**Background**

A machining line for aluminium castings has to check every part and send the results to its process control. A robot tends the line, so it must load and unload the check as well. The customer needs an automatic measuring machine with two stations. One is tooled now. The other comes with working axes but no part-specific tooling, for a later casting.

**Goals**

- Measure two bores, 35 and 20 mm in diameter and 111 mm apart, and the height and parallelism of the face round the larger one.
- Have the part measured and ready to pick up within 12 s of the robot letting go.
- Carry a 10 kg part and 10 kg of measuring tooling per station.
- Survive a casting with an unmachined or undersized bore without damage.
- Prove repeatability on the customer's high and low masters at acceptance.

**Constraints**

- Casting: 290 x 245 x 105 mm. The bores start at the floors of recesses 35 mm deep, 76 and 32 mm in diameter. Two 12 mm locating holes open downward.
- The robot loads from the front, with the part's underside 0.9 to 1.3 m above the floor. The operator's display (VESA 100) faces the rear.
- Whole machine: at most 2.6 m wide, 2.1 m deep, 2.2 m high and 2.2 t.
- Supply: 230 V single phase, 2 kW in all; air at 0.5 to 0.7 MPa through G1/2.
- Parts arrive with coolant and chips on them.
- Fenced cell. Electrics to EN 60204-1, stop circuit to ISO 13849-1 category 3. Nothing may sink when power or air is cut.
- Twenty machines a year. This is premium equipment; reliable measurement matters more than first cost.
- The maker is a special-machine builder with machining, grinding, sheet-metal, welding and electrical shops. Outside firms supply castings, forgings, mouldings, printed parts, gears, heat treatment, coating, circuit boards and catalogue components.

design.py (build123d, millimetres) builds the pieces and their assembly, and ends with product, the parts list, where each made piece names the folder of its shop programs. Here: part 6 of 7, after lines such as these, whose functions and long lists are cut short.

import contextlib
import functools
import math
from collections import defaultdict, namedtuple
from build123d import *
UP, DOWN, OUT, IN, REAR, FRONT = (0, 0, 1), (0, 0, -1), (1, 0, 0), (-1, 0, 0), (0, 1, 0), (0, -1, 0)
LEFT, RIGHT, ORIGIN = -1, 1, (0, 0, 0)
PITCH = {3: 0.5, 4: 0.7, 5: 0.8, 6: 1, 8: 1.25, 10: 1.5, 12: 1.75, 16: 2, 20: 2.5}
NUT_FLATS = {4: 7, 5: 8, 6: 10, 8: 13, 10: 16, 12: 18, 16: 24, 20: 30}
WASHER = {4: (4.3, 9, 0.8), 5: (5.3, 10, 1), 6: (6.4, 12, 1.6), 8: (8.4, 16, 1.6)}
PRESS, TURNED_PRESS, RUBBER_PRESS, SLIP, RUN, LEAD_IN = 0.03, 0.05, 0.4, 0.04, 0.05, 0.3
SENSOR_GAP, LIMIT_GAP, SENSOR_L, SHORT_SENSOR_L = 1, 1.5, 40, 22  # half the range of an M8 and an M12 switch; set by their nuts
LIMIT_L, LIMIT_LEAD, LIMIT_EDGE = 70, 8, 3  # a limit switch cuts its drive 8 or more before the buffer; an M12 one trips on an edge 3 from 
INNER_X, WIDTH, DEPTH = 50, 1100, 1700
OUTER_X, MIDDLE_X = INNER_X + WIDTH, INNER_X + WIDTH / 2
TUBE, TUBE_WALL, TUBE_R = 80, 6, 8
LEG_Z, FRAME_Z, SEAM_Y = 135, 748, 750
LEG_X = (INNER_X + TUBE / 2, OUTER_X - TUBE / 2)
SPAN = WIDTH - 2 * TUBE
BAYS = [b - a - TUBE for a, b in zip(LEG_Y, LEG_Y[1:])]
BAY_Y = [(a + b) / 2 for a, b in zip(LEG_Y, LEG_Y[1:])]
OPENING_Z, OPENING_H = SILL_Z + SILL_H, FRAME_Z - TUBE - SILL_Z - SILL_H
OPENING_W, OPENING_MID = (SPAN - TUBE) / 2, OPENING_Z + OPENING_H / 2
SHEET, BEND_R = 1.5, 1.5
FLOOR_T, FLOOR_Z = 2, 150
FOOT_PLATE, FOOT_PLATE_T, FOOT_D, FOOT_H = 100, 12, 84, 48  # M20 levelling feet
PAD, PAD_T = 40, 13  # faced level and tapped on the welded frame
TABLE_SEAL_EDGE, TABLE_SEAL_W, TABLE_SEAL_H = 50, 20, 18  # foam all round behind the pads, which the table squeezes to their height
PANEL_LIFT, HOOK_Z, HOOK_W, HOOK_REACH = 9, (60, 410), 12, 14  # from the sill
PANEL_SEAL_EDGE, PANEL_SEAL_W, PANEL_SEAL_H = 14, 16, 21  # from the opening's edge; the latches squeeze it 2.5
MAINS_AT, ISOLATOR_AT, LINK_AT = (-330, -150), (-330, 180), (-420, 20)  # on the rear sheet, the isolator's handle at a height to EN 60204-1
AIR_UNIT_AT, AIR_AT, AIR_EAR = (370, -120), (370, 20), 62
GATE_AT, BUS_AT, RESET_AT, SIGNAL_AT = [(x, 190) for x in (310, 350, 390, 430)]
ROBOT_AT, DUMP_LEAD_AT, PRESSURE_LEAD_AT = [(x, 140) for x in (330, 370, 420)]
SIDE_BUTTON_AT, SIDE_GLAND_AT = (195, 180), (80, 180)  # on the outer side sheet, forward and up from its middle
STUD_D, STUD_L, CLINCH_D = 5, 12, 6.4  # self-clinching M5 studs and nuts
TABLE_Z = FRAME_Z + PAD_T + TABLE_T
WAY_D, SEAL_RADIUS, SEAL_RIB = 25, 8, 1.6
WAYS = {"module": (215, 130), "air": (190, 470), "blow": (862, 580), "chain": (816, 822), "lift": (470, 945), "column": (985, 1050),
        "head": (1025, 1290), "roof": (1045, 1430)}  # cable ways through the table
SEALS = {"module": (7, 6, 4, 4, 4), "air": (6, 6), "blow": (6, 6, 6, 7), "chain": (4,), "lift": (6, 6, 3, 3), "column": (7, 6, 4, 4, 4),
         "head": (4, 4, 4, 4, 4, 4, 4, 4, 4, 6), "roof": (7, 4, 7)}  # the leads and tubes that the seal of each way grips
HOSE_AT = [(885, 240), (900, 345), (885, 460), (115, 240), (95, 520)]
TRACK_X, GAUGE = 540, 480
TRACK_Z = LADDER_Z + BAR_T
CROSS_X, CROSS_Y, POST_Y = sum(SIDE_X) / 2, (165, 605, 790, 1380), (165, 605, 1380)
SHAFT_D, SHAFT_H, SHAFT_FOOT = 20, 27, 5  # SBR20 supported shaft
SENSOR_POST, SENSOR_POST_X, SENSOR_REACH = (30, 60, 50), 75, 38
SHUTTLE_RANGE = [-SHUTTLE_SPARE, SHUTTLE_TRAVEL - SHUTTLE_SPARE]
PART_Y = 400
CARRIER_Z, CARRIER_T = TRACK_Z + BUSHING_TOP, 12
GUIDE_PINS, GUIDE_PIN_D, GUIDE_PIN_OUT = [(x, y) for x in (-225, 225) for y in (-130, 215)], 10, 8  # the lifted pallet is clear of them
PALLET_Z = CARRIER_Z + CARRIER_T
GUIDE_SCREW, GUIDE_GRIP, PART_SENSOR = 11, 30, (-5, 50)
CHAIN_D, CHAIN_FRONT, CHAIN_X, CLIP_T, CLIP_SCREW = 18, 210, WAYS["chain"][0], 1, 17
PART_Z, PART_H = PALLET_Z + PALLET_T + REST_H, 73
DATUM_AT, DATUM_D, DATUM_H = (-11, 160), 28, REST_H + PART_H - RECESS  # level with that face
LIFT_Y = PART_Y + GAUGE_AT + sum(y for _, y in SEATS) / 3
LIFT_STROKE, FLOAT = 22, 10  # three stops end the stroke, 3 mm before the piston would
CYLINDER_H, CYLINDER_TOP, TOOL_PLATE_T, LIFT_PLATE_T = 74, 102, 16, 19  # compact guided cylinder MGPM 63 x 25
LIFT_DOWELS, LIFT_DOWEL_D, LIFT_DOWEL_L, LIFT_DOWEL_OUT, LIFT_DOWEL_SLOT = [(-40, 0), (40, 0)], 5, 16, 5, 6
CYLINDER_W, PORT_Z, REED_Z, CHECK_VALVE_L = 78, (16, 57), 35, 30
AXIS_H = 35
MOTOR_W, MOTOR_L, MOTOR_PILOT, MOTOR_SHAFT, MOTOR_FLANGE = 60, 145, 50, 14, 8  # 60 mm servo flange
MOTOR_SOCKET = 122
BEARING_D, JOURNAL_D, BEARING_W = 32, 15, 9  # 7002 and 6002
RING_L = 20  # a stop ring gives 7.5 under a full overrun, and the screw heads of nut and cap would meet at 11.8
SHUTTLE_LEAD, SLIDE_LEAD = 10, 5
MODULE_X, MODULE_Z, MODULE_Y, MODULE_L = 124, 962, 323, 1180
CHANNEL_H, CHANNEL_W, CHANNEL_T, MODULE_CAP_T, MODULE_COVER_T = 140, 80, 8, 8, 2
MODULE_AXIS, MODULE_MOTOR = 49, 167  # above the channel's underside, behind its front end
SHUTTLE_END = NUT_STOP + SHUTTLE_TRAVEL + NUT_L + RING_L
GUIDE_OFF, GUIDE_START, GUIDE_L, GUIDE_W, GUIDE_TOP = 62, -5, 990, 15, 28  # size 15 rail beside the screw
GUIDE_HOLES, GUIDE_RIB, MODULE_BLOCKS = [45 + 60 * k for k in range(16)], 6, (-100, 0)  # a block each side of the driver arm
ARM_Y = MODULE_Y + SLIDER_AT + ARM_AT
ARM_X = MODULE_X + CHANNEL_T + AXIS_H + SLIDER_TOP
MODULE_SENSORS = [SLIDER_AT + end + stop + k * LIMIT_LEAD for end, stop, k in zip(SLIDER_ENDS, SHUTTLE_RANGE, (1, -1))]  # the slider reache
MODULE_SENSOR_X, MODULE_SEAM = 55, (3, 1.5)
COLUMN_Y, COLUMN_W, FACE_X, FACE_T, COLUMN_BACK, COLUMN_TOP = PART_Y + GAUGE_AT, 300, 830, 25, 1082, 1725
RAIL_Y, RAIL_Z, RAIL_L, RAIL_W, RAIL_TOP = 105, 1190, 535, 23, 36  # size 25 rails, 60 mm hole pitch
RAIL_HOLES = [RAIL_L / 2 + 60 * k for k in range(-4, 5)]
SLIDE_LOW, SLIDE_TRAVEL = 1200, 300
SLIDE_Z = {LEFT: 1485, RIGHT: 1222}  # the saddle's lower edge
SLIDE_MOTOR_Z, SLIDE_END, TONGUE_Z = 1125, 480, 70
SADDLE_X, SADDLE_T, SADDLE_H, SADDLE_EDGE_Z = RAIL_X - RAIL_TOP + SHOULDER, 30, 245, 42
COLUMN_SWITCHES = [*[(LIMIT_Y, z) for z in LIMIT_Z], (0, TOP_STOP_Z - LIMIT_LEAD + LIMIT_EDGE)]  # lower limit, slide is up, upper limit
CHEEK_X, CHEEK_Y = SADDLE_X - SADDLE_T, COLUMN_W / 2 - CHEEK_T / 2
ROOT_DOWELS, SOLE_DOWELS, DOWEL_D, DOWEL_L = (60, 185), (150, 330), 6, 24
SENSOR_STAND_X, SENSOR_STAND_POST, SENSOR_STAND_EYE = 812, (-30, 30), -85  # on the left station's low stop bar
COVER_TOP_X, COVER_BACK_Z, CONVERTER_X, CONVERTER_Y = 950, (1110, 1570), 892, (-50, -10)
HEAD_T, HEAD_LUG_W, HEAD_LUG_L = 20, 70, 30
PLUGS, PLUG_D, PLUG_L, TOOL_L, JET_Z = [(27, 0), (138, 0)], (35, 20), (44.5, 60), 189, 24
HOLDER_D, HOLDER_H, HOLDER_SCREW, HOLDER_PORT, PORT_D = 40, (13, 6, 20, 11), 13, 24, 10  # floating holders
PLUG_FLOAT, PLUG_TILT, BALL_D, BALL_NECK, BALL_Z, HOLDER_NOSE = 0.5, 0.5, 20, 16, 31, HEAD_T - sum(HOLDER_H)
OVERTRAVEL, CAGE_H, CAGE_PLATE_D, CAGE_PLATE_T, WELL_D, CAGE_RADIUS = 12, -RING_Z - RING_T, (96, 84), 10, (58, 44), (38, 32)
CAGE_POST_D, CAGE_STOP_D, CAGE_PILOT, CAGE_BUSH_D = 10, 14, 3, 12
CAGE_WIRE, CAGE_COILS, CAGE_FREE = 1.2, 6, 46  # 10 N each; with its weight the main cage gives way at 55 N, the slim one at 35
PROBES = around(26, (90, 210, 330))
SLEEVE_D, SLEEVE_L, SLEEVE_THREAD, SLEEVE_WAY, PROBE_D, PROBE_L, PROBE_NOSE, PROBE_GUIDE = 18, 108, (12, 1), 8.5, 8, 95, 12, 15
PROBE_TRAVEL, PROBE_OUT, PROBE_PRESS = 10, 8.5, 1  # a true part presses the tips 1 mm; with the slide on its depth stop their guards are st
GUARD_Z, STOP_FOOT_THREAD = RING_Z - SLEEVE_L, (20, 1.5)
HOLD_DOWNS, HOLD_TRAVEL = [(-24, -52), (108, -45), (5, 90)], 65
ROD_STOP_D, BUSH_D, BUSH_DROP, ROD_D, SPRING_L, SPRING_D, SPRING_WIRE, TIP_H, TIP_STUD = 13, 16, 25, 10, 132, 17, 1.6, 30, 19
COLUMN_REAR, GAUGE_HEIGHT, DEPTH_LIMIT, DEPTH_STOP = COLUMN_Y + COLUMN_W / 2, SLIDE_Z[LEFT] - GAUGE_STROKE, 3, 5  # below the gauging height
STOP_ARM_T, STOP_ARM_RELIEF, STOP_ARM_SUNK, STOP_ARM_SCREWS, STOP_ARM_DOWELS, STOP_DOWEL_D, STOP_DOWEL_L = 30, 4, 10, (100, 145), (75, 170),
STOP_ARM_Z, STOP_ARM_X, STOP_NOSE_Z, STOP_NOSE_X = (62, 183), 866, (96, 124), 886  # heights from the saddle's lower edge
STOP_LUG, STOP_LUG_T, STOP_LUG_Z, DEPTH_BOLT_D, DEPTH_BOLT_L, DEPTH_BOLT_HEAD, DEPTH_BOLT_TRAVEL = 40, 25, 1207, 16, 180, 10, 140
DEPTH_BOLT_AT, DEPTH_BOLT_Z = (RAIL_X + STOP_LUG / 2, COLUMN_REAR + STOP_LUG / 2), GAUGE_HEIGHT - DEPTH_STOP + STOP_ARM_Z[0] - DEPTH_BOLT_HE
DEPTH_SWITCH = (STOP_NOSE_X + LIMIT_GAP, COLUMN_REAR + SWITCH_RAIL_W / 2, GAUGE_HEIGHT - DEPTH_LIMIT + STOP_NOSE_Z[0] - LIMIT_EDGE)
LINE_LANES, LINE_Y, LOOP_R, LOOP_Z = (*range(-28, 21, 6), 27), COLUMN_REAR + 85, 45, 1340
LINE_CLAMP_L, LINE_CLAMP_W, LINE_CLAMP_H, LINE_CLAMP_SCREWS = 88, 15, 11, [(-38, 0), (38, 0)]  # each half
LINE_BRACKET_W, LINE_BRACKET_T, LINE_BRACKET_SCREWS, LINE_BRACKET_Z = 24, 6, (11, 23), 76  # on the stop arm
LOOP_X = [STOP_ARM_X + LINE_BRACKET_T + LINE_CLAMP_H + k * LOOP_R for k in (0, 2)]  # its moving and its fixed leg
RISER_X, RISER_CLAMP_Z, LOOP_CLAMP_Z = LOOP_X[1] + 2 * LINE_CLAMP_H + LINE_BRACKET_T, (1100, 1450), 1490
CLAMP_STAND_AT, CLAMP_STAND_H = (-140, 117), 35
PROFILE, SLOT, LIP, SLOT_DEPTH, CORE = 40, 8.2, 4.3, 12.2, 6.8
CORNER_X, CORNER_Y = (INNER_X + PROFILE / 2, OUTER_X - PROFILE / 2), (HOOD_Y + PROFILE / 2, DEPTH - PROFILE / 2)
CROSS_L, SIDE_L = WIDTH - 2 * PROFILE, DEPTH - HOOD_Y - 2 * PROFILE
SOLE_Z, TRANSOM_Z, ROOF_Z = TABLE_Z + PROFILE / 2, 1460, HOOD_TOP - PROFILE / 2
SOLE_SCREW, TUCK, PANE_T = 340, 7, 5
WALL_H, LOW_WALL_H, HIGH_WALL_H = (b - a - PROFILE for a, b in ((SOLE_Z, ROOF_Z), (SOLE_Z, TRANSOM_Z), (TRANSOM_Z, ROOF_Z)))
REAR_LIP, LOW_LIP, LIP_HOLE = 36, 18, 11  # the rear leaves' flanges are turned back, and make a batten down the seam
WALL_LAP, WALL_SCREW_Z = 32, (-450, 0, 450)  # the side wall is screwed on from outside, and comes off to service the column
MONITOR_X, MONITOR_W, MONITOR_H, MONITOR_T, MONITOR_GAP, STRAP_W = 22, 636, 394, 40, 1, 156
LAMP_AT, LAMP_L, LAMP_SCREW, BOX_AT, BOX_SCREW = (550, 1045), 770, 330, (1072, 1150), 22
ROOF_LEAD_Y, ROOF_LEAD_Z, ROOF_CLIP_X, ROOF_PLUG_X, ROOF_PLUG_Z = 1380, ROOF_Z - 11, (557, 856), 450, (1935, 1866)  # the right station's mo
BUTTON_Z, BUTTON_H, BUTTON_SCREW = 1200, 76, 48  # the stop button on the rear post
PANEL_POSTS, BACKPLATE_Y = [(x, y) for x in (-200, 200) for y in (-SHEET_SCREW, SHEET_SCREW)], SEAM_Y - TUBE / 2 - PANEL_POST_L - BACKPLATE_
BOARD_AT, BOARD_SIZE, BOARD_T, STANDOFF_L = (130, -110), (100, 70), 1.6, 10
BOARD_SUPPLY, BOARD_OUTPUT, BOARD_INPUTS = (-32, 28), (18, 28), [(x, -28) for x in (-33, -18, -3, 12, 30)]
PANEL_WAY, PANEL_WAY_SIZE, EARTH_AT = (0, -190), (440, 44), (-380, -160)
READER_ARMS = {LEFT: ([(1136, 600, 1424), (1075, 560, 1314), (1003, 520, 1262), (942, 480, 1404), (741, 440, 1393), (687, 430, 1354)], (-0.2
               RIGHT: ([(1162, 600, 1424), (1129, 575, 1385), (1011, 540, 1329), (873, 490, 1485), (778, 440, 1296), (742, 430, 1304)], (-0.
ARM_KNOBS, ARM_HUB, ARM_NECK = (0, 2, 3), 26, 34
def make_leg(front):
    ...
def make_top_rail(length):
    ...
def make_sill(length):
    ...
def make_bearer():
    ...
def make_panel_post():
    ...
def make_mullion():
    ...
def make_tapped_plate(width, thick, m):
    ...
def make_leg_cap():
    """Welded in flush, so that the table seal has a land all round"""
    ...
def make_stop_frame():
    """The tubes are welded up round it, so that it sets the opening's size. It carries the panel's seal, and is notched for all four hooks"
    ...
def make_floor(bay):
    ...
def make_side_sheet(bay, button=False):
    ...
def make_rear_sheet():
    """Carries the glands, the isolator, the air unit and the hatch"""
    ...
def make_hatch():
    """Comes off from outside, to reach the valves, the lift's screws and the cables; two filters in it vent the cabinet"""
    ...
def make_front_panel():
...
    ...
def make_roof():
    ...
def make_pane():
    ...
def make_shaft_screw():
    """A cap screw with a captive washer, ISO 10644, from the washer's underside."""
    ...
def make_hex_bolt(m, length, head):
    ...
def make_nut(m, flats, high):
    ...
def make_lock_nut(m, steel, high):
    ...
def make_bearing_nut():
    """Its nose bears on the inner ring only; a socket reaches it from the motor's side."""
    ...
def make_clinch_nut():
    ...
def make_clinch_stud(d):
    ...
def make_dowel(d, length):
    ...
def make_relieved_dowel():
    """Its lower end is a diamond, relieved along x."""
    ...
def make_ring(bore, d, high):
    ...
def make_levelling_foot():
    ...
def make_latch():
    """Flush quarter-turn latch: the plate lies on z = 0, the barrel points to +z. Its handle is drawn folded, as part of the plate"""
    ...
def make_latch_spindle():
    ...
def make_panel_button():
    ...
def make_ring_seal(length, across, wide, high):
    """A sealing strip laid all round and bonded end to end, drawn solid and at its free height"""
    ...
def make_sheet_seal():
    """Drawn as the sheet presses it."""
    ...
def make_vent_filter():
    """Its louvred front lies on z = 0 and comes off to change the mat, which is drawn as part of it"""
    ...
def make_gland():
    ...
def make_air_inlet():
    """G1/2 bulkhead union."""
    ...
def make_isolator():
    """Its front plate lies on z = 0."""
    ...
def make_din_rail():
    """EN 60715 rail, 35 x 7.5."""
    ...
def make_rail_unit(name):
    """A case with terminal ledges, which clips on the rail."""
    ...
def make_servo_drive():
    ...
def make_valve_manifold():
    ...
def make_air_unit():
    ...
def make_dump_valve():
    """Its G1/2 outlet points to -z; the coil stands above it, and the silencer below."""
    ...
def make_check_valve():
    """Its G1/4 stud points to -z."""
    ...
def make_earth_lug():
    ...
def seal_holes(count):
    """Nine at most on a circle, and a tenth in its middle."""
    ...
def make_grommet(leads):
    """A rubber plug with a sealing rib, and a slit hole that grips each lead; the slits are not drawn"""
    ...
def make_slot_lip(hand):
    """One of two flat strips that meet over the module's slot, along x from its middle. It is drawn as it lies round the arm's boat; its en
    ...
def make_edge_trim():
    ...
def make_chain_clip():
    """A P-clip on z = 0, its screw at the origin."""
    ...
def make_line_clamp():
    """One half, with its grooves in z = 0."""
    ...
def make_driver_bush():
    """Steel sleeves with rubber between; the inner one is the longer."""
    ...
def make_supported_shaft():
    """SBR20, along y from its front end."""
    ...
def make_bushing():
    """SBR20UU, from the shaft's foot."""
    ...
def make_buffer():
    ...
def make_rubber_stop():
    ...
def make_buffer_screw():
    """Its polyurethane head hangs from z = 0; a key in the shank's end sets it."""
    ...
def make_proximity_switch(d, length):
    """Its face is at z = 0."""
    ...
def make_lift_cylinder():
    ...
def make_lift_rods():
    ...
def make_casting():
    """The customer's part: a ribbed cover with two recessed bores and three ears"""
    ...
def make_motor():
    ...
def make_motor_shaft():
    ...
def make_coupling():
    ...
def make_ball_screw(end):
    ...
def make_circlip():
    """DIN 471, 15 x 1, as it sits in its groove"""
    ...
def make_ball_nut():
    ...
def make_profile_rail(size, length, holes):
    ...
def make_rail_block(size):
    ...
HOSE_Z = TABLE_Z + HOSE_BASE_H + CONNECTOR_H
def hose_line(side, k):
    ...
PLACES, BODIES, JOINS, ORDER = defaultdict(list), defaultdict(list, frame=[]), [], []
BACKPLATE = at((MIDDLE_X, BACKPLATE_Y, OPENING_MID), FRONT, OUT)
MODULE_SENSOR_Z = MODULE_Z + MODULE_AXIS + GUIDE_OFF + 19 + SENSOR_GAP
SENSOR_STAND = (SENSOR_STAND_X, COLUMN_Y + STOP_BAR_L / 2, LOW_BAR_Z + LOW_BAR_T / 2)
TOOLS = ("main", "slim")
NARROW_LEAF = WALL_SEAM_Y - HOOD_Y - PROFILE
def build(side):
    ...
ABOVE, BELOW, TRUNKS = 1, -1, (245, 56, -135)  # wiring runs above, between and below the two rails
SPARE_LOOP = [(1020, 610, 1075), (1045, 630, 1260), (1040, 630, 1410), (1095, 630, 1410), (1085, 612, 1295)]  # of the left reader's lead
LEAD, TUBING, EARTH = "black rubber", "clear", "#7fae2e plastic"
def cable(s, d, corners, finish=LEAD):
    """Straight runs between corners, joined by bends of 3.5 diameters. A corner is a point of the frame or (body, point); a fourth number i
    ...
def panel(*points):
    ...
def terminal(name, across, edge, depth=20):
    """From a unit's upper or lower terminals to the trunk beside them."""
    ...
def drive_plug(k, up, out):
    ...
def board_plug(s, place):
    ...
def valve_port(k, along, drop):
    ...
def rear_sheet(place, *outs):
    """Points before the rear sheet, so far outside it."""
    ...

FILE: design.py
def wire_station(s):
    """Each lead is laid from its terminal in the cabinet, through a seal in the table or a gland, to its device."""
    lanes, inputs, contacts = iter(range(-198, 210, 11)), iter(range(-61, 50, 6)), iter(range(8))
    holes, low_way = {way: list(zip(leads, seal_holes(len(leads)))) for way, leads in SEALS.items()}, OPENING_MID + PANEL_WAY[1]

    def slot(start):
        x, y, (across, high, out) = next(lanes), PANEL_WAY[1], BACKPLATE.to_local_coords(Vector(start[-1]))
        return start + panel(*[(across, TRUNKS[2], out)] * (high > 0), (x, y, max(55, out)), (x, y, -130))

    def lay(d, start, way, high, *rest, finish=LEAD):
        """Up through the next hole of its size in the way's seal."""
        _, (dx, dy) = holes[way].pop([size for size, _ in holes[way]].index(d))
        x, y = WAYS[way][0] + s.side * dx, WAYS[way][1] + dy
        below = slot(start) + [(x, y, low_way)] if start[-1][1] < BACKPLATE_Y < y else start + [(x, y, start[-1][2])]
        cable(s, d, [*below, (x, y, TABLE_Z + high), *rest], finish)

    def signal():
        start = terminal("Controller", next(inputs), BELOW, 30)
        return start + [(start[1][0], start[1][1] - 60, start[1][2])]

    def safe():
        row, place = divmod(next(contacts), 4)
        x, depth = 10 * place - 222, 60 + 10 * row  # down between controller and computer
        return terminal("Safety relay", 10 * place - 15, BELOW, depth) + panel((x, 20, depth), (x, TRUNKS[2], depth))

    def outside(start, gland, out):
        return slot(start) + rear_sheet(gland, -160, out)

    # Stop circuit, the reset lead to the fence, and fieldbus; the link cable runs from the right station's relay to the left one's
    link, clear = outside(safe(), LINK_AT, 130), TUBE + SHEET + 60
    if s.side == RIGHT:
        cable(s, 6, link + [(-x, y, z) for x, y, z in link[::-1]])
    for start, gland in ((safe(), GATE_AT), (safe(), ROBOT_AT), (safe(), RESET_AT), (signal(), BUS_AT)):
        *way, (x, y, z) = outside(start, gland, clear)
        cable(s, 6, [*way, (x, y, z), (x, y, 3), (x, DEPTH + 300, 3)])
    x, y, z = CORNER_X[1], DEPTH + 30, BUTTON_Z
    cable(s, 6, [*outside(safe(), SIGNAL_AT, clear - 18), (x - 55, y + 12, FRAME_Z), (x - 55, y, z), (x - PROFILE / 2, y, z)])
    x, y, z = LEG_X[1] - TUBE / 2, BAY_Y[0] - SIDE_GLAND_AT[0], OPENING_MID + SIDE_GLAND_AT[1]
    cable(s, 5, [*safe(), (x - 70, y, OPENING_MID + TRUNKS[2]), (x - 70, y, z), (x + 42, y, z), (x + 42, BAY_Y[0] - SIDE_BUTTON_AT[0] + BUTTON_H / 2, z)])
    cable(s, 4, outside(safe(), DUMP_LEAD_AT, 45) + rear_sheet((AIR_AT[0], AIR_AT[1] + 62), 45))
    cable(s, 4, outside(signal(), PRESSURE_LEAD_AT, 42) + rear_sheet((AIR_UNIT_AT[0] + 46, AIR_UNIT_AT[1] + 22), 42))
    for start, k in ((safe(), 0), (signal(), 2)):
        x, y, z = valve_port(k, 65, 0)[0]
        cable(s, 5, [*slot(start), (x, y - 45, low_way), (x, y - 45, z + 15), (x, y, z + 15)])

    # Earth wires; those of the panels and the hatch hang in a loop, so that these can be stood aside
    for k, (name, body, base) in enumerate(s.named["earths"]):
        start = terminal("Earth bar", 12 * k - 42, BELOW, 16 + 2 * k)
        (x, y, z), tail, (across, depth, high) = base.from_local_coords((0, 45, 3)), base.from_local_coords((0, 19, 3)), start[1]
        if y > SEAM_Y:
            way = slot(start) + {"table": [(x, y, low_way)], "rear sheet": [(x, y - 60, z)], "hatch": [(x, y - 400, FLOOR_Z + 20), (x, y - 100, FLOOR_Z + 20), (x, y - 60, z)]}[name]
        elif name == "panel":
            way = start + [(across, depth - 80, high), (x, 280, FLOOR_Z + 20), (x, 140, FLOOR_Z + 20), (body, (x, 60, z - 80)), (body, (x, y, z - 40))]
        else:
            way = start + {"frame": [(x, y + 40, high), (x, y, high + 30)], "table": [(x, y, high)], "backplate": [(x + 30, y - 16, high)]}[name]
        cable(s, 3, [*way, (body, (x, y, z)), (body, tuple(tail))], EARTH)

    # Shuttle module, and the sensor under the pallet
    x, y, top = MODULE_X + CHANNEL_T + AXIS_H, MODULE_Y + MODULE_MOTOR - MOTOR_SOCKET, MODULE_Z + CHANNEL_H
    def to_module(d, start, k, *rest):
        lay(d, start, "module", 50, (244 - 3 * k, 146 + 5 * k, 865), (244 - 3 * k, 146 + 5 * k, 945), *rest)
    for k, (d, plug) in enumerate(((7, 0), (6, -45))):
        hole = y + SEAL_RADIUS * (2 * k - 1)
        to_module(d, drive_plug(0, plug, 60 - 15 * k), k, (x, MODULE_Y - 22, top + 30 + 8 * k), (x, hole, top + 30 + 8 * k), (x, hole, MODULE_Z + MODULE_AXIS + MOTOR_W / 2 + 8))
    for k, along in enumerate(MODULE_SENSORS):
        x, y = MODULE_X + MODULE_SENSOR_X, MODULE_Y + along
        to_module(4, signal(), k + 2, (x + 8 + 6 * k, MODULE_Y - 35, top + 4), (x + 8 + 6 * k, y - 110, top + 4), (x, y - 45, top + 32), (x, y, top + 32), (x, y, MODULE_SENSOR_Z + SHORT_SENSOR_L))
    x, y = CROSS_X - s.side * SENSOR_POST_X, CROSS_Y[0] + SENSOR_REACH
    to_module(4, signal(), 4, (262, y, 972), (x - 110, y, 972), (x - 60, y, 936), (x, y, 936), (x, y, PALLET_Z - SENSOR_GAP - SENSOR_L))

    # Column and lift; each check valve is opened by the other's line
    x, y, z = FACE_X + FACE_T + AXIS_H, COLUMN_Y - MOTOR_W / 2 - 8, SLIDE_MOTOR_Z - MOTOR_SOCKET
    for k, (d, plug) in enumerate(((7, 0), (6, -45))):
        lay(d, drive_plug(1, plug, 60 - 15 * k), "column", 80, (x + 50, y - 42, z - 70 + 12 * k), (x, y - 42, z - 6 + 12 * k), (x, y, z - 6 + 12 * k))
    for across, z in COLUMN_SWITCHES:
        y = COLUMN_Y + s.side * across
        lay(4, signal(), "column", z - 90 - TABLE_Z, (x + 70, y, z), (SADDLE_X + LIMIT_GAP + LIMIT_L, y, z))
    y, ports = LIFT_Y - CYLINDER_W / 2, [TABLE_Z + z for z in PORT_Z]
    for k, (z, way) in enumerate(zip(ports, (-1, 1))):
        lay(6, valve_port(0, 30 * k, 70 + 8 * k), "lift", 45 + 20 * k, (TRACK_X, y - CHECK_VALVE_L - 45, z), (TRACK_X, y - CHECK_VALVE_L, z), finish=BLUE)
        lay(3, signal(), "lift", REED_Z, (TRACK_X + 50 * way, y - 50, TABLE_Z + REED_Z), (TRACK_X + 50 * way, y - 5, TABLE_Z + REED_Z))
        cable(s, 4, [(TRACK_X + out * way, y - 18, port) for out, port in zip((14, 32, 32, 14), sorted(2 * ports))], BLUE)

    # Blow hoses and reader
    for k, (x, y) in enumerate(HOSE_AT):
        start, z = valve_port(2, 55 - 20 * k, 60 + 8 * k), TABLE_Z + 7
        if x > MIDDLE_X:
            lay(6, start, "blow", 35, *[(845 + 8 * k, 535, z + 20), (845 + 8 * k, y + 90, z)] * (y < 400), (x, y + 50, z), (x, y + 28, z), finish=TUBING)
        else:
            lay(6, start, "air", 40, *[(240, 420, z + 20), (240, y + 40, z)] * (y < 400), (x + 70, y, z), (x + 28, y, z), finish=TUBING)
    joints = [Vector(p) + Vector(0, 22, 0) for p in READER_ARMS[s.side][0][1:]]
    socket = joints[-1] + Vector(READER_ARMS[s.side][1]).normalized() * (ARM_NECK + 30) - Vector(0, 4, 0)
    lay(7, signal(), "blow", 70, *(SPARE_LOOP if s.side == LEFT else [tuple(joints[0])]), *map(tuple, joints[1:-1]), tuple(socket + Vector(0, 40, 0)), tuple(socket))

    # Hood
    x, y, z, back = CORNER_X[1] - 35, WAYS["roof"][1] - 20, ROOF_Z - 36, CORNER_Y[1] - 35
    box_x, box_y = BOX_AT
    lay(7, terminal("Terminal block", 27, BELOW, 14) + panel((22, TRUNKS[1], 62), (22, TRUNKS[2], 62)), "roof", 70, (x, y, 1000), (x, y, z), (box_x, box_y + 120, z), (box_x, box_y + 35, z))
    cable(s, 4, [(box_x, box_y - 35, z), (box_x, LAMP_AT[1] + 20, z + 20), (box_x - 70, LAMP_AT[1], ROOF_Z - 9), (LAMP_AT[0] + LAMP_L / 2 + 12, LAMP_AT[1], ROOF_Z - 9)])
    tail = s.named["wall sensor"]
    lay(4, signal(), "roof", 45, (s.side * tail.X, tail.Y, TABLE_Z + 45), (s.side * tail.X, tail.Y, tail.Z))
    if s.side == LEFT:  # from the roof's corner the monitor's lead runs in a conduit
        screen_x, screen_z, ledge = MIDDLE_X + MONITOR_X - MONITOR_W / 2, TRANSOM_Z + 80, TRANSOM_Z + 40
        conduit = [(200, back - 5, z), (110, back - 5, z, 56), (110, back + 12, ledge, 56), (screen_x - 70, back + 12, ledge)]
        lay(7, terminal("Gauging computer", 10, BELOW, 50), "roof", 70, (x, y + 30, 1000), (x, y + 30, z), (x, back - 5, z), *conduit, (screen_x - 35, back + 12, screen_z), (screen_x, back + 12, screen_z))
        cable(s, 16, conduit)
    else:  # the supply lead for this station's monitor, which is not fitted yet, hangs from two clips and ends in its moulded plug
        plug = [(ROOF_PLUG_X, ROOF_LEAD_Y, end) for end in ROOF_PLUG_Z]
        cable(s, 16, plug)
        lay(7, terminal("Terminal block", 8, BELOW, 12) + panel((-12, TRUNKS[1], 55), (-12, TRUNKS[2], 55)), "roof", 70, (x - 10, y - 15, 1000),
            (x - 10, ROOF_LEAD_Y, ROOF_LEAD_Z), (ROOF_PLUG_X, ROOF_LEAD_Y, ROOF_LEAD_Z), plug[0])

    # Cable chain beside the track; only the left one is tooled
    x, y = WAYS["chain"]
    low, high, over = TABLE_Z + CHAIN_D / 2 + CLIP_T, CARRIER_Z - CHAIN_D / 2 - CLIP_T, CARRIER_Z + 3  # over the pillars' noses
    if s.side == RIGHT:
        return cable(s, CHAIN_D, [(x, y - 80, low), (x, CROSS_Y[1] - 40, low)])
    mover, sensor, r = s.link("shuttle"), (TRACK_X - PART_SENSOR[0], PART_Y + PART_SENSOR[1]), (high - low) / 2
    loop = [(x, CHAIN_FRONT, low, r), (mover, (x, CHAIN_FRONT, high, r))]
    cable(s, CHAIN_D, [(x, y - 80, low), *loop, (mover, (x, sensor[1] - 20, high))])
    lay(4, signal(), "chain", 32, (x, y - 35, TABLE_Z + 32), (x, y - 65, low), *loop, *[(mover, p) for p in ((x, sensor[1], high + 4), (735, sensor[1], high + 4), (705, sensor[1], over), (*sensor, over))],
        ("pallet", (*sensor, PART_Z - SENSOR_GAP - SENSOR_L)))

    # Gauge head: the lines rise behind the column, hang in a loop between a clamp there and one on the stop arm, and pass the rear cheek's window to a clamp on the head plate
    slide, head, lane = s.link("slide"), SLIDE_Z[LEFT] - HEAD_T, [LINE_Y + y for y in LINE_LANES]
    def riser(d, start, k, *rest, finish=LEAD):
        lay(d, start, "head", 60, (RISER_X, lane[k], RISER_CLAMP_Z[0] - 80), *rest, finish=finish)
    def to_head(k, top, body, place, z):
        x, y, clamp_x, clamp_y = TRACK_X - place[0], COLUMN_Y + place[1], TRACK_X - CLAMP_STAND_AT[0] - LINE_LANES[k], COLUMN_Y + CLAMP_STAND_AT[1]
        crest, run, over = SLIDE_Z[LEFT] + LINE_BRACKET_Z + 30, SLIDE_Z[LEFT] + CLAMP_STAND_H + LINE_CLAMP_H, head + 90
        moving = [(LOOP_X[0], lane[k], crest, 20), (STOP_ARM_X - 25, lane[k], crest), (CHEEK_X + 20, lane[k], run), (clamp_x, lane[k], run), (clamp_x, clamp_y - 60 + 5 * k, run),
                  *[(x, clamp_y - 30, over)] * (y > clamp_y), (x, y, over)]
        return [(LOOP_X[1], lane[k], top), *[(leg, lane[k], LOOP_Z, LOOP_R) for leg in LOOP_X[::-1]], *[(slide, p) for p in moving], (body, (x, y, head + z))]
    leads = [(board_plug(s, plug), body, place, GUARD_Z - PROBE_OUT + PROBE_L) for (body, *_), place, plug in zip(s.named["probes"], [*about(PLUGS[0], PROBES), DATUM_AT], BOARD_INPUTS)]
    leads = [(signal(), f"{name} cage", (x + radius, y), HEAD_T + SENSOR_GAP + SHORT_SENSOR_L) for name, (x, y), radius in zip(TOOLS, PLUGS, CAGE_RADIUS)] + leads
    for k, (start, *end) in enumerate(leads, 2):
        riser(4, start, k, (RISER_X, lane[k], LOOP_CLAMP_Z + 35), *to_head(k, LOOP_CLAMP_Z + 35, *end))
    x, y, z = Vector(DEPTH_SWITCH) + Vector(LIMIT_L, 0, 0)
    riser(4, signal(), 0, (RISER_X, lane[0], RISER_CLAMP_Z[0] + 100), (x + 20, y, z - 100), (x + 20, y, z), (x, y, z))
    x, y, z = Vector(SENSOR_STAND) + Vector(SENSOR_STAND_EYE, SENSOR_STAND_POST[1] + 12, 0)
    riser(4, signal(), 1, (RISER_X, lane[1], RISER_CLAMP_Z[0] + 40), (x, lane[1], z), (x, y, z))
    x, y, z = CONVERTER_X, COLUMN_Y + sum(CONVERTER_Y) / 2, COLUMN_TOP + SHEET
    riser(4, board_plug(s, BOARD_INPUTS[4]), 8, (RISER_X, lane[8], LOOP_CLAMP_Z + 60), (x + 15, COLUMN_REAR + 20, z + 20), (x + 45, y, z + 70), (x + 45, y, z + 125), (x, y, z + 125), (x, y, z + 86))
    riser(6, valve_port(1, 0, 110), 9, (RISER_X, lane[9], LOOP_CLAMP_Z + 60), (x + 15, COLUMN_REAR + 30, z + 55), (x + 15, y + 30, z + 55), finish=BLUE)
    for k, (name, plug) in enumerate(zip(TOOLS, PLUGS)):
        port = x - 18 + 10 * k
        cable(s, 4, [(port, y + 30, z + 25), (port, lane[k], z + 25), *to_head(k, LOOP_CLAMP_Z + 70, f"{name} cage", plug, HEAD_T + HOLDER_PORT - 14)], TUBING)


def axes(s):
    """Joints, stops, couples and drives of one station."""
    name, z0 = s.link, SLIDE_Z[s.side]
    low, high = SLIDE_LOW - z0, SLIDE_LOW + SLIDE_TRAVEL - z0
    joints = [dict(name=name("shuttle"), type="slide", on="frame", moves=name("shuttle"), at=s.point((TRACK_X, PART_Y, TRACK_Z + SHAFT_H) if s.side == LEFT else (ARM_X, ARM_Y, PALLET_Z)), axis=REAR, range=SHUTTLE_RANGE),
              dict(name=name("slide"), type="slide", on="frame", moves=name("slide"), at=s.point((SADDLE_X, COLUMN_Y, z0 + TONGUE_Z)), axis=UP, range=[low, high]),
              dict(name=name("lift"), type="slide", on="frame", moves=name("lift"), at=s.point((TRACK_X, LIFT_Y, TABLE_Z + CYLINDER_H)), axis=UP, range=[0, LIFT_STROKE])]
    stops = [dict(joint=name("slide"), at=z, between=copies) for z, copies in zip((low, high), s.named["slide stops"])]
    stops += [dict(joint=name("shuttle"), at=y, between=[s.named["shuttle"]["unit"][1], ring]) for y, ring in zip(SHUTTLE_RANGE, s.named["rings"])]
    stops.append(dict(joint=name("lift"), at=LIFT_STROKE, between=s.named["lift stop"]))
    if s.side == LEFT:  # as it is set, the depth stop ends the stroke 5 below the gauging height; unlocked and screwed down, it leaves the slide its whole range
        pitch, place, (bolt, nut) = PITCH[DEPTH_BOLT_D], s.point((*DEPTH_BOLT_AT, STOP_LUG_Z + STOP_LUG_T)), s.named["depth stop"]
        turn = 360 * DEPTH_BOLT_TRAVEL / pitch
        joints[1]["after"] = {"depth lock nut": turn, "depth stop": -turn}
        joints += [dict(name="depth stop", type="screw", on="frame", moves="depth stop", at=place, axis=UP, pitch=pitch, range=[-turn, 0], after={"depth lock nut": turn}, holds_by=[bolt, *s.named["stop lug"]]),
                   dict(name="depth lock nut", type="screw", on="depth stop", moves="depth lock nut", at=place, axis=UP, pitch=pitch, range=[0, turn], holds_by=[nut, *s.named["stop lug"]])]
    for body, foot, sheet, latches in s.named["panels"]:  # unlatched and lifted off its hooks, a panel is drawn forward
        joints.append(dict(name=body, type="slide", on="frame", moves=body, at=foot, axis=UP, range=[0, PANEL_LIFT], lifts_off=True, after={cam: 90 for cam, *_ in latches}))
        joints += [dict(name=cam, type="hinge", on=body, moves=cam, at=place, axis=REAR, range=[0, 90], holds_by=unit) for cam, place, unit in latches]
        stops += [dict(joint=body, at=z, between=[*sheet, rail]) for z, rail in zip((0, PANEL_LIFT), s.named["front rails"])]
        stops += [dict(joint=cam, at=angle, between=unit[::-1]) for cam, _, unit in latches for angle in (0, 90)]
    # 63 mm piston at 0.5 MPa: 1550 N, a tenth of which its seals take
    couples, drives = [], [dict(joint=name("lift"), by=s.named["lift"], rated=1400, peak=1550, speed=50, brake=False)]
    # 400 W servos, 1.27 N m rated and 3.8 peak, on screws of 90% efficiency
    for axis, lead, rated, speed in (("shuttle", SHUTTLE_LEAD, 700, 300), ("slide", SLIDE_LEAD, 1400, 200)):
        drive, rotor = s.named[axis], name(f"{axis} screw")
        joints.append(dict(name=rotor, type="hinge", on="frame", moves=rotor, at=drive["at"], axis=drive["axis"]))
        couples.append(dict(follows=rotor, drive=name(axis), ratio=-360 / lead, between=drive["unit"], unit=True))
        drives.append(dict(joint=name(axis), by=drive["motor"], rated=rated, peak=3 * rated, speed=speed, brake=True))
    return dict(joints=joints, stops=stops, couples=couples, drives=drives, bends=s.named["lips"])


def passive_axes(s):
    """Pallet float, the plugs' breakaway, float and tilt, probe tips and hold-downs of the tooled station."""
    head = SLIDE_Z[LEFT] - HEAD_T
    def place(p, z):
        return [p[0] - TRACK_X, COLUMN_Y + p[1], head + z]
    joints = [dict(name="pallet float", type="slide", on=s.link("shuttle"), moves="pallet", at=[-TRACK_X, PART_Y, PALLET_Z], axis=UP, range=[0, FLOAT], lifts_off=True)]
    stops = [dict(joint="pallet float", at=0, between=s.named["pallet"] + s.named["carrier"])]
    followers, springs = [dict(joint="pallet float", between=[s.named["seats"][0], s.named["pillars"][0]], toward=-1)], []
    for name, plug, (rest, end, posts) in zip(TOOLS, PLUGS, s.named["cages"]):
        cage, cross, socket = (f"{name} {body}" for body in ("cage", "cross slide", "socket"))
        joints.append(dict(name=f"{name} breakaway", type="slide", on=s.link("slide"), moves=cage, at=place(plug, 0), axis=UP, range=[0, OVERTRAVEL]))
        stops += [dict(joint=f"{name} breakaway", at=z, between=copies) for z, copies in ((0, rest), (OVERTRAVEL, end))]
        springs += [{"copy": spring, "from": [s.link("slide"), place(post, 0)], "to": [cage, place(post, -CAGE_H)]} for spring, post in posts]
        for axis, way, on, moves in (("x", OUT, cage, cross), ("y", REAR, cross, socket)):
            joints.append(dict(name=f"{name} float {axis}", type="slide", on=on, moves=moves, at=place(plug, HEAD_T - HOLDER_H[0]), axis=way, range=[-PLUG_FLOAT, PLUG_FLOAT], holds_by="load"))
        joints.append(dict(name=f"{name} ball", type="ball", on=socket, moves=f"{name} plug", at=place(plug, HEAD_T - BALL_Z), axis=UP, range=[-PLUG_TILT, PLUG_TILT], holds_by="load"))
    for k, (body, tip, unit) in enumerate(s.named["probes"], 1):
        joints.append(dict(name=f"probe tip {k}", type="slide", on=body, moves=f"probe tip {k}", at=tip, axis=UP, range=[0, PROBE_TRAVEL], holds_by="load"))
        stops += [dict(joint=f"probe tip {k}", at=z, between=unit[::-1]) for z in (0, PROBE_TRAVEL)]
    for k, rod in enumerate(HOLD_DOWNS, 1):
        name = f"hold-down {k}"
        joints.append(dict(name=name, type="slide", on=s.link("slide"), moves=name, at=place(rod, 0), axis=UP, range=[0, HOLD_TRAVEL]))
        stops += [dict(joint=name, at=z, between=[f"Hold-down {part}-{k}", f"Hold-down bush-{k}"]) for z, part in ((0, "nut"), (HOLD_TRAVEL, "rod"))]
        springs.append({"copy": f"Hold-down spring-{k}", "from": [s.link("slide"), place(rod, -BUSH_DROP)], "to": [name, place(rod, ROD_FOOT)]})
    return dict(joints=joints, stops=stops, followers=followers, springs=springs)


def flows(s):
    """Blow air from a base's port to its nozzle, and gauge air down the main stem to a jet."""
    (x, y), line, top = HOSE_AT[0], hose_line(s.side, 0), SLIDE_Z[LEFT] - HEAD_T + HOLDER_NOSE
    nozzle = Vector(s.point((x, y, HOSE_Z))) + line.position_at(1) + line.tangent_at(1) * 30
    return [{"of": "air", "bar": 5, "in": s.point((x, y + 26, TABLE_Z + 7)), "out": list(nozzle), "bore": 3},
            {"of": "air", "bar": 2, "in": s.point((TRACK_X - PLUGS[0][0], COLUMN_Y, top)), "bore": 1.5,
             "out": s.point((TRACK_X - PLUGS[0][0] + PLUG_D[0] / 2 - 1, COLUMN_Y, top - TOOL_L + JET_Z))}]


def made(name, material, finish, **more):
    return {name: {"folder": name.lower().replace(" ", "_").replace("-", "_"), "material": material, "finish": finish, **more}}


def bought(name, sold_as, finish, grams, *threads, **more):
    return {name: {"bought": sold_as, "finish": finish, "grams": grams, **({"threads": [t for some in threads for t in some]} if threads else {}), **more}}


def threads(male, d, points, way, length, pitch=None):
    return [{"male": male, "d": d, "pitch": pitch or PITCH[d], "from": list(p), "to": list(Vector(p) + Vector(way) * length)} for p in points]


def female(d, points, way, length, pitch=None):
    return threads(False, d, points, way, length, pitch)


def male(d, point, way, length, pitch=None):
    return threads(True, d, [point], way, length, pitch)


STEEL, BRIGHT, MILD_SHEET, ALUMINIUM, EXTRUDED = "mild steel S235", "steel C45", "steel DC01", "aluminium 6061-T6", "aluminium 6063-T6"
TOOL_STEEL, TURNING_STEEL = "tool steel O1", "free-cutting steel 11SMnPb30"
HOLDER = "self-centring floating holder, 0.5 mm cross slide and 0.5 degree ball, with sealed air passage"
CABINET_PAINT, HOOD_PAINT, PLATED, BLACK, BLUE, ORANGE = "#b4b6ac paint", "#e2e3de paint", "nickel", "black plastic", "#1f2f9c plastic", "#e87a3c plastic"

if __name__ == "__main__":
    stations = [build(LEFT), build(RIGHT)]
    assembly = Compound(children=[
        *[place * make_tapped_plate(FOOT_PLATE, FOOT_PLATE_T, 20) for place in PLACES["Foot plate"]],  # Foot plate
        *[place * make_leg(True) for place in PLACES["Front leg"]],  # Front leg
        *[place * make_leg(False) for place in PLACES["Leg"]],  # Leg
        *[place * make_sill(SPAN) for place in PLACES["Cross sill"]],  # Cross sill
        *[place * make_top_rail(SPAN) for place in PLACES["Cross top rail"]],  # Cross top rail
        *[place * make_sill(BAYS[0]) for place in PLACES["Short sill"]],  # Short sill
        *[place * make_top_rail(BAYS[0]) for place in PLACES["Short top rail"]],  # Short top rail
        *[place * make_floor(BAYS[0]) for place in PLACES["Short floor"]],  # Short floor
        *[place * make_side_sheet(BAYS[0]) for place in PLACES["Short side sheet"]],  # Short side sheet
        *[place * make_side_sheet(BAYS[0], True) for place in PLACES["Button side sheet"]],  # Button side sheet
        *[place * make_sill(BAYS[1]) for place in PLACES["Long sill"]],  # Long sill
        *[place * make_top_rail(BAYS[1]) for place in PLACES["Long top rail"]],  # Long top rail
        *[place * make_floor(BAYS[1]) for place in PLACES["Long floor"]],  # Long floor
        *[place * make_side_sheet(BAYS[1]) for place in PLACES["Long side sheet"]],  # Long side sheet

        *[place * make_mullion() for place in PLACES["Mullion"]],  # Mullion
        *[place * make_bearer() for place in PLACES["Table bearer"]],  # Table bearer
        *[place * make_panel_post() for place in PLACES["Panel post"]],  # Panel post
        *[place * make_leg_cap() for place in PLACES["Leg cap"]],  # Leg cap
        *[place * make_stop_frame() for place in PLACES["Stop frame"]],  # Stop frame
        *[place * make_tapped_plate(PAD, PAD_T, 10) for place in PLACES["Table pad"]],  # Table pad
        *[place * make_anchor_bracket() for place in PLACES["Anchor bracket"]],  # Anchor bracket
        *[place * make_rear_sheet() for place in PLACES["Rear sheet"]],  # Rear sheet
        *[place * make_hatch() for place in PLACES["Hatch"]],  # Hatch
        *[place * make_front_panel() for place in PLACES["Front panel"]],  # Front panel
        *[place * make_latch_cam() for place in PLACES["Latch cam"]],  # Latch cam
        *[place * make_backplate() for place in PLACES["Backplate"]],  # Backplate
        *[place * make_probe_board() for place in PLACES["Probe board"]],  # Probe board
        *[place * make_table(LEFT, 0, SEAM_Y) for place in PLACES["Front table left"]],  # Front table left
        *[place * make_table(LEFT, SEAM_Y, DEPTH) for place in PLACES["Rear table left"]],  # Rear table left
        *[place * make_side_rail(LEFT) for place in PLACES["Side rail left"]],  # Side rail left
        *[place * make_module_body(LEFT) for place in PLACES["Module body left"]],  # Module body left
        *[place * make_slider(LEFT) for place in PLACES["Slider left"]],  # Slider left
        *[place * make_table(RIGHT, 0, SEAM_Y) for place in PLACES["Front table right"]],  # Front table right
        *[place * make_table(RIGHT, SEAM_Y, DEPTH) for place in PLACES["Rear table right"]],  # Rear table right
        *[place * make_side_rail(RIGHT) for place in PLACES["Side rail right"]],  # Side rail right
        *[place * make_module_body(RIGHT) for place in PLACES["Module body right"]],  # Module body right
        *[place * make_slider(RIGHT) for place in PLACES["Slider right"]],  # Slider right
        *[place * make_post() for place in PLACES["Post"]],  # Post
        *[place * make_post_foot() for place in PLACES["Post foot"]],  # Post foot
        *[place * make_cross_member() for place in PLACES["Cross member"]],  # Cross member
        *[place * make_buffer_block() for place in PLACES["Buffer block"]],  # Buffer block
        *[place * make_sensor_post() for place in PLACES["Sensor post"]],  # Sensor post
        *[place * make_corner_block() for place in PLACES["Corner block"]],  # Corner block
        *[place * make_carrier() for place in PLACES["Carrier"]],  # Carrier
        *[place * make_pallet() for place in PLACES["Pallet"]],  # Pallet
        *[place * make_seat() for place in PLACES["Pallet seat"]],  # Pallet seat
        *[place * make_rest() for place in PLACES["Part rest"]],  # Part rest
        *[place * make_datum_post() for place in PLACES["Datum post"]],  # Datum post
        *[place * make_locating_pin(False) for place in PLACES["Locating pin"]],  # Locating pin
        *[place * make_locating_pin(True) for place in PLACES["Diamond pin"]],  # Diamond pin
        *[place * make_guide_block("tall") for place in PLACES["Tall guide block"]],  # Tall guide block
        *[place * make_guide_block("short") for place in PLACES["Short guide block"]],  # Short guide block
        *[place * make_fixture_block() for place in PLACES["Fixture block"]],  # Fixture block
        *[place * make_lift_plate() for place in PLACES["Lift plate"]],  # Lift plate
        *[place * make_pillar() for place in PLACES["Lift pillar"]],  # Lift pillar
        *[place * make_lift_stop() for place in PLACES["Lift stop"]],  # Lift stop
        *[place * make_lift_stop_cap() for place in PLACES["Lift stop cap"]],  # Lift stop cap
        *[place * make_motor_bracket() for place in PLACES["Motor bracket"]],  # Motor bracket
        *[place * make_bearing_cap() for place in PLACES["Bearing cap"]],  # Bearing cap
        *[place * make_end_block() for place in PLACES["End block"]],  # End block
        *[place * make_nut_housing() for place in PLACES["Nut housing"]],  # Nut housing
        *[place * make_shim("Slider") for place in PLACES["Slider shim"]],  # Slider shim
        *[place * make_shim("Tongue") for place in PLACES["Tongue shim"]],  # Tongue shim
        *[place * make_module_cap() for place in PLACES["Module cap"]],  # Module cap
        *[place * make_module_cover() for place in PLACES["Module cover"]],  # Module cover
        *[place * make_module_strip() for place in PLACES["Module strip"]],  # Module strip
        *[place * make_lip_clamp() for place in PLACES["Lip clamp"]],  # Lip clamp
        *[place * make_driver_arm() for place in PLACES["Driver arm"]],  # Driver arm
        *[place * make_stand_base() for place in PLACES["Stand base"]],  # Stand base
        *[place * make_stand_upright() for place in PLACES["Stand upright"]],  # Stand upright
        *[place * make_stand_gusset() for place in PLACES["Stand gusset"]],  # Stand gusset
        *[place * make_column_base() for place in PLACES["Column base"]],  # Column base
        *[place * make_column_deck() for place in PLACES["Column deck"]],  # Column deck
        *[place * make_column_face() for place in PLACES["Column face"]],  # Column face
        *[place * make_column_side() for place in PLACES["Column side"]],  # Column side
        *[place * make_pedestal_rib(False) for place in PLACES["Inner rib"]],  # Inner rib
        *[place * make_pedestal_rib(True) for place in PLACES["Outer rib"]],  # Outer rib
        *[place * make_pedestal_web() for place in PLACES["Pedestal web"]],  # Pedestal web
        *[place * make_column_cover() for place in PLACES["Column cover"]],  # Column cover
        *[place * make_top_stop_bar() for place in PLACES["Top stop bar"]],  # Top stop bar
        *[place * make_low_stop_bar() for place in PLACES["Low stop bar"]],  # Low stop bar
        *[place * make_tongue() for place in PLACES["Drive tongue"]],  # Drive tongue
        *[place * make_saddle(False) for place in PLACES["Saddle"]],  # Saddle
        *[place * make_saddle(True) for place in PLACES["Tooled saddle"]],  # Tooled saddle
        *[place * make_stop_arm() for place in PLACES["Stop arm"]],  # Stop arm
        *[place * make_tapped_plate(STOP_LUG, STOP_LUG_T, DEPTH_BOLT_D) for place in PLACES["Stop lug"]],  # Stop lug
        *[place * make_switch_rail() for place in PLACES["Switch rail"]],  # Switch rail
        *[place * make_line_bracket(False) for place in PLACES["Line bracket"]],  # Line bracket
        *[place * make_line_bracket(True) for place in PLACES["Loop bracket"]],  # Loop bracket
        *[place * make_clamp_stand() for place in PLACES["Clamp stand"]],  # Clamp stand
        *[place * make_chain_bracket() for place in PLACES["Chain bracket"]],  # Chain bracket
        *[place * make_cheek() for place in PLACES["Cheek"]],  # Cheek
        *[place * make_head_plate() for place in PLACES["Head plate"]],  # Head plate
        *[place * make_breakaway_plate(0) for place in PLACES["Main breakaway plate"]],  # Main breakaway plate
        *[place * make_breakaway_plate(1) for place in PLACES["Slim breakaway plate"]],  # Slim breakaway plate
        *[place * make_breakaway_post() for place in PLACES["Breakaway post"]],  # Breakaway post
        *[place * make_spring(CAGE_WIRE, CAGE_H) for place in PLACES["Breakaway spring"]],  # Breakaway spring
        *[place * make_probe_ring() for place in PLACES["Probe ring"]],  # Probe ring
        *[place * make_stem_collar() for place in PLACES["Stem collar"]],  # Stem collar
        *[place * make_plug_stem(0) for place in PLACES["Main stem"]],  # Main stem
        *[place * make_plug_stem(1) for place in PLACES["Slim stem"]],  # Slim stem
        *[place * make_plug(0) for place in PLACES["Main plug"]],  # Main plug
        *[place * make_plug(1) for place in PLACES["Slim plug"]],  # Slim plug
        *[place * make_probe_sleeve() for place in PLACES["Probe sleeve"]],  # Probe sleeve
        *[place * make_stop_foot() for place in PLACES["Stop foot"]],  # Stop foot
        *[place * make_probe_collet() for place in PLACES["Probe collet"]],  # Probe collet
        *[place * make_hold_down_bush() for place in PLACES["Hold-down bush"]],  # Hold-down bush
        *[place * make_hold_down_rod() for place in PLACES["Hold-down rod"]],  # Hold-down rod
        *[place * make_spring(SPRING_WIRE, SPRING_L) for place in PLACES["Hold-down spring"]],  # Hold-down spring
        *[place * make_hold_down_tip() for place in PLACES["Hold-down tip"]],  # Hold-down tip
        *[place * make_corner_post(False) for place in PLACES["Corner post"]],  # Corner post
        *[place * make_corner_post(True) for place in PLACES["Transom post"]],  # Transom post
        *[place * make_hood_rail(SIDE_L, True) for place in PLACES["Side sole rail"]],  # Side sole rail
        *[place * make_hood_rail(CROSS_L, True) for place in PLACES["Rear sole rail"]],  # Rear sole rail
        *[place * make_hood_rail(CROSS_L, False) for place in PLACES["Cross rail"]],  # Cross rail
        *[place * make_hood_rail(SIDE_L, False) for place in PLACES["Side top rail"]],  # Side top rail
        *[place * make_leaf(SIDE_L - NARROW_LEAF, WALL_H, WALL_LAP) for place in PLACES["Wide leaf"]],  # Wide leaf
        *[place * make_leaf(NARROW_LEAF, WALL_H, WALL_LAP) for place in PLACES["Narrow leaf"]],  # Narrow leaf
        *[place * make_leaf(CROSS_L / 2, WALL_H, TUCK, REAR_LIP) for place in PLACES["Rear leaf"]],  # Rear leaf
        *[place * make_leaf(CROSS_L / 2, LOW_WALL_H, TUCK, LOW_LIP) for place in PLACES["Low leaf"]],  # Low leaf
        *[place * make_upright(WALL_H) for place in PLACES["Tall upright"]],  # Tall upright
        *[place * make_upright(LOW_WALL_H) for place in PLACES["Low upright"]],  # Low upright
        *[place * make_monitor_wall() for place in PLACES["Monitor wall"]],  # Monitor wall
        *[place * make_monitor_strap() for place in PLACES["Monitor strap"]],  # Monitor strap
        *[place * make_roof() for place in PLACES["Roof"]],  # Roof
        *[place * make_pane() for place in PLACES["Pane"]],  # Pane
        *[place * make_levelling_foot() for place in PLACES["Levelling foot"]],  # Levelling foot
        *[place * make_nut(20, NUT_FLATS[20], 18) for place in PLACES["Foot nut"]],  # Foot nut
        *[place * make_nut(16, NUT_FLATS[16], 8) for place in PLACES["Latch nut"]],  # Latch nut
        *[place * make_nut(12, NUT_FLATS[12], 6) for place in PLACES["Gland nut"]],  # Gland nut
        *[place * make_nut(8, NUT_FLATS[8], 4) for place in PLACES["Switch nut"]],  # Switch nut
        *[place * make_nut(12, NUT_FLATS[12], 6) for place in PLACES["Limit switch nut"]],  # Limit switch nut
        *[place * make_nut(20, NUT_FLATS[20], 10) for place in PLACES["Inlet nut"]],  # Inlet nut
        *[place * make_nut(10, NUT_FLATS[10], 8.4) for place in PLACES["Lap nut"]],  # Lap nut
        *[place * make_nut(8, NUT_FLATS[8], 6.8) for place in PLACES["Stop nut"]],  # Stop nut
        *[place * make_panel_button() for place in PLACES["Panel button"]],  # Panel button
        *[place * make_ring_seal(OPENING_W - 2 * PANEL_SEAL_EDGE, OPENING_H - 2 * PANEL_SEAL_EDGE, PANEL_SEAL_W, PANEL_SEAL_H) for place in PLACES["Panel seal"]],  # Panel seal
        *[place * make_ring_seal(WIDTH - 2 * TABLE_SEAL_EDGE, DEPTH - 2 * TABLE_SEAL_EDGE, TABLE_SEAL_W, TABLE_SEAL_H) for place in PLACES["Table seal"]],  # Table seal
        *[place * make_sheet_seal() for place in PLACES["Sheet seal"]],  # Sheet seal
        *[place * make_vent_filter() for place in PLACES["Vent filter"]],  # Vent filter
        *[place * make_nut(8, NUT_FLATS[8], 4) for place in PLACES["Grip nut"]],  # Grip nut
        *[place * make_clinch_nut() for place in PLACES["Clinch nut"]],  # Clinch nut
        *[place * make_clinch_stud(STUD_D) for place in PLACES["Earth stud"]],  # Earth stud
        *[place * make_lock_nut(5, 4.7, 6.2) for place in PLACES["Earth nut"]],  # Earth nut
        *[place * make_ring(*WASHER[5]) for place in PLACES["Washer M5"]],  # Washer M5
        *[place * make_ring(*WASHER[6]) for place in PLACES["Washer M6"]],  # Washer M6
        *[place * make_ring(*WASHER[8]) for place in PLACES["Washer M8"]],  # Washer M8
        *[place * make_lock_nut(8, 6.8, 9.2) for place in PLACES["Hold-down nut"]],  # Hold-down nut
        *[place * make_nut(5, NUT_FLATS[5], 4.7) for place in PLACES["Leaf nut"]],  # Leaf nut
        *[place * make_nut(6, NUT_FLATS[6], 5.2) for place in PLACES["Button nut"]],  # Button nut
        *[place * make_dowel(GUIDE_PIN_D, CARRIER_T + GUIDE_PIN_OUT) for place in PLACES["Guide pin"]],  # Guide pin
        *[place * make_dowel(10, 40) for place in PLACES["Column dowel"]],  # Column dowel
        *[place * make_relieved_dowel() for place in PLACES["Diamond dowel"]],  # Diamond dowel
        *[place * make_dowel(LIFT_DOWEL_D, LIFT_DOWEL_L) for place in PLACES["Lift dowel"]],  # Lift dowel
        *[place * make_dowel(DOWEL_D, DOWEL_L) for place in PLACES["Cheek dowel"]],  # Cheek dowel
        *[place * make_dowel(STOP_DOWEL_D, STOP_DOWEL_L) for place in PLACES["Stop arm dowel"]],  # Stop arm dowel
        *[place * make_hex_bolt(DEPTH_BOLT_D, DEPTH_BOLT_L, DEPTH_BOLT_HEAD) for place in PLACES["Depth bolt"]],  # Depth bolt
        *[place * make_nut(DEPTH_BOLT_D, NUT_FLATS[DEPTH_BOLT_D], 14.8) for place in PLACES["Depth nut"]],  # Depth nut
        *[place * make_line_clamp() for place in PLACES["Line clamp"]],  # Line clamp
        *[place * make_ring(CAGE_POST_D, CAGE_BUSH_D + PRESS, HEAD_T) for place in PLACES["Cage bush"]],  # Cage bush
        *[place * make_ring(3, 4.2, STANDOFF_L) for place in PLACES["Standoff"]],  # Standoff
        *[place * make_gland() for place in PLACES["Cable gland"]],  # Cable gland
        *[place * make_latch() for place in PLACES["Latch"]],  # Latch
        *[place * make_latch_spindle() for place in PLACES["Latch spindle"]],  # Latch spindle
        *[place * make_air_inlet() for place in PLACES["Air inlet"]],  # Air inlet
        *[place * make_isolator() for place in PLACES["Isolator"]],  # Isolator
        *[place * make_din_rail() for place in PLACES["Mounting rail"]],  # Mounting rail
        *[place * make_rail_unit("Breaker") for place in PLACES["Breaker"]],  # Breaker
        *[place * make_rail_unit("Mains filter") for place in PLACES["Mains filter"]],  # Mains filter
        *[place * make_rail_unit("Contactor") for place in PLACES["Contactor"]],  # Contactor
        *[place * make_rail_unit("Safety relay") for place in PLACES["Safety relay"]],  # Safety relay
        *[place * make_rail_unit("Power supply") for place in PLACES["Power supply"]],  # Power supply
        *[place * make_rail_unit("Terminal block") for place in PLACES["Terminal block"]],  # Terminal block
        *[place * make_rail_unit("Earth bar") for place in PLACES["Earth bar"]],  # Earth bar
        *[place * make_rail_unit("Controller") for place in PLACES["Controller"]],  # Controller
        *[place * make_rail_unit("Gauging computer") for place in PLACES["Gauging computer"]],  # Gauging computer
        *[place * make_servo_drive() for place in PLACES["Servo drive"]],  # Servo drive
        *[place * make_valve_manifold() for place in PLACES["Valve manifold"]],  # Valve manifold
        *[place * make_air_unit() for place in PLACES["Air unit"]],  # Air unit
        *[place * make_dump_valve() for place in PLACES["Dump valve"]],  # Dump valve
        *[place * make_check_valve() for place in PLACES["Check valve"]],  # Check valve
        *[place * make_earth_lug() for place in PLACES["Earth lug"]],  # Earth lug
        *[place * make_grommet(SEALS["module"][:2]) for place in PLACES["Grommet"]],  # Grommet
        *[place * make_grommet(SEALS["module"]) for place in PLACES["Module seal"]],  # Module seal
        *[place * make_grommet(SEALS["air"]) for place in PLACES["Air seal"]],  # Air seal
        *[place * make_grommet(SEALS["blow"]) for place in PLACES["Blow seal"]],  # Blow seal
        *[place * make_grommet(SEALS["chain"]) for place in PLACES["Chain seal"]],  # Chain seal
        *[place * make_grommet(SEALS["lift"]) for place in PLACES["Lift seal"]],  # Lift seal
        *[place * make_grommet(SEALS["column"]) for place in PLACES["Column seal"]],  # Column seal
        *[place * make_grommet(SEALS["head"]) for place in PLACES["Head seal"]],  # Head seal
        *[place * make_grommet(SEALS["roof"]) for place in PLACES["Roof seal"]],  # Roof seal
        *[place * make_grommet(()) for place in PLACES["Blind seal"]],  # Blind seal
        *[place * make_slot_lip(1) for place in PLACES["Slot lip"]],  # Slot lip
        *[place * make_slot_lip(-1) for place in PLACES["Mating slot lip"]],  # Mating slot lip
        *[place * make_clinch_stud(4) for place in PLACES["Lip stud"]],  # Lip stud
        *[place * make_lock_nut(4, 3.2, 5) for place in PLACES["Lip nut"]],  # Lip nut
        *[place * make_edge_trim() for place in PLACES["Edge trim"]],  # Edge trim
        *[place * make_chain_clip() for place in PLACES["Chain clip"]],  # Chain clip
        *[place * make_driver_bush() for place in PLACES["Driver bush"]],  # Driver bush
        *[place * make_supported_shaft() for place in PLACES["Supported shaft"]],  # Supported shaft
        *[place * make_shaft_screw() for place in PLACES["Shaft screw"]],  # Shaft screw
        *[place * make_bushing() for place in PLACES["Ball bushing"]],  # Ball bushing
        *[place * make_buffer() for place in PLACES["Buffer"]],  # Buffer
        *[place * make_rubber_stop() for place in PLACES["Rubber stop"]],  # Rubber stop
        *[place * make_buffer_screw() for place in PLACES["Buffer screw"]],  # Buffer screw
        *[place * make_ring(22, 34, RING_L) for place in PLACES["Stop ring"]],  # Stop ring
        *[place * make_proximity_switch(8, SENSOR_L) for place in PLACES["Proximity switch"]],  # Proximity switch
        *[place * make_proximity_switch(8, SHORT_SENSOR_L) for place in PLACES["Module switch"]],  # Module switch
        *[place * make_proximity_switch(8, SHORT_SENSOR_L) for place in PLACES["Crash switch"]],  # Crash switch
        *[place * make_proximity_switch(12, LIMIT_L) for place in PLACES["Limit switch"]],  # Limit switch
        *[place * make_lift_cylinder() for place in PLACES["Lift cylinder"]],  # Lift cylinder
        *[place * make_lift_rods() for place in PLACES["Lift rods"]],  # Lift rods
        *[place * make_casting() for place in PLACES["Casting"]],  # Casting
        *[place * make_motor() for place in PLACES["Motor"]],  # Motor
        *[place * make_motor_shaft() for place in PLACES["Motor shaft"]],  # Motor shaft
        *[place * make_coupling() for place in PLACES["Coupling"]],  # Coupling
        *[place * make_ball_screw(SHUTTLE_END) for place in PLACES["Shuttle screw"]],  # Shuttle screw
        *[place * make_ball_nut() for place in PLACES["Shuttle nut"]],  # Shuttle nut
        *[place * make_ball_screw(SLIDE_END) for place in PLACES["Slide screw"]],  # Slide screw
        *[place * make_ball_nut() for place in PLACES["Slide nut"]],  # Slide nut
        *[place * make_bearing_nut() for place in PLACES["Locknut"]],  # Locknut
        *[place * make_ring(21, BEARING_D, BEARING_W) for place in PLACES["Thrust bearing outer"]],  # Thrust bearing outer
        *[place * make_ring(JOURNAL_D, 20.4, BEARING_W) for place in PLACES["Thrust bearing inner"]],  # Thrust bearing inner
        *[place * make_ring(21, BEARING_D, BEARING_W) for place in PLACES["End bearing outer"]],  # End bearing outer
        *[place * make_ring(JOURNAL_D, 20.4, BEARING_W) for place in PLACES["End bearing inner"]],  # End bearing inner
        *[place * make_circlip() for place in PLACES["Circlip"]],  # Circlip
        *[place * make_profile_rail(15, GUIDE_L, tuple(GUIDE_HOLES)) for place in PLACES["Module rail"]],  # Module rail
        *[place * make_rail_block(15) for place in PLACES["Module block"]],  # Module block
        *[place * make_profile_rail(25, RAIL_L, tuple(RAIL_HOLES)) for place in PLACES["Slide rail"]],  # Slide rail
        *[place * make_rail_block(25) for place in PLACES["Slide block"]],  # Slide block
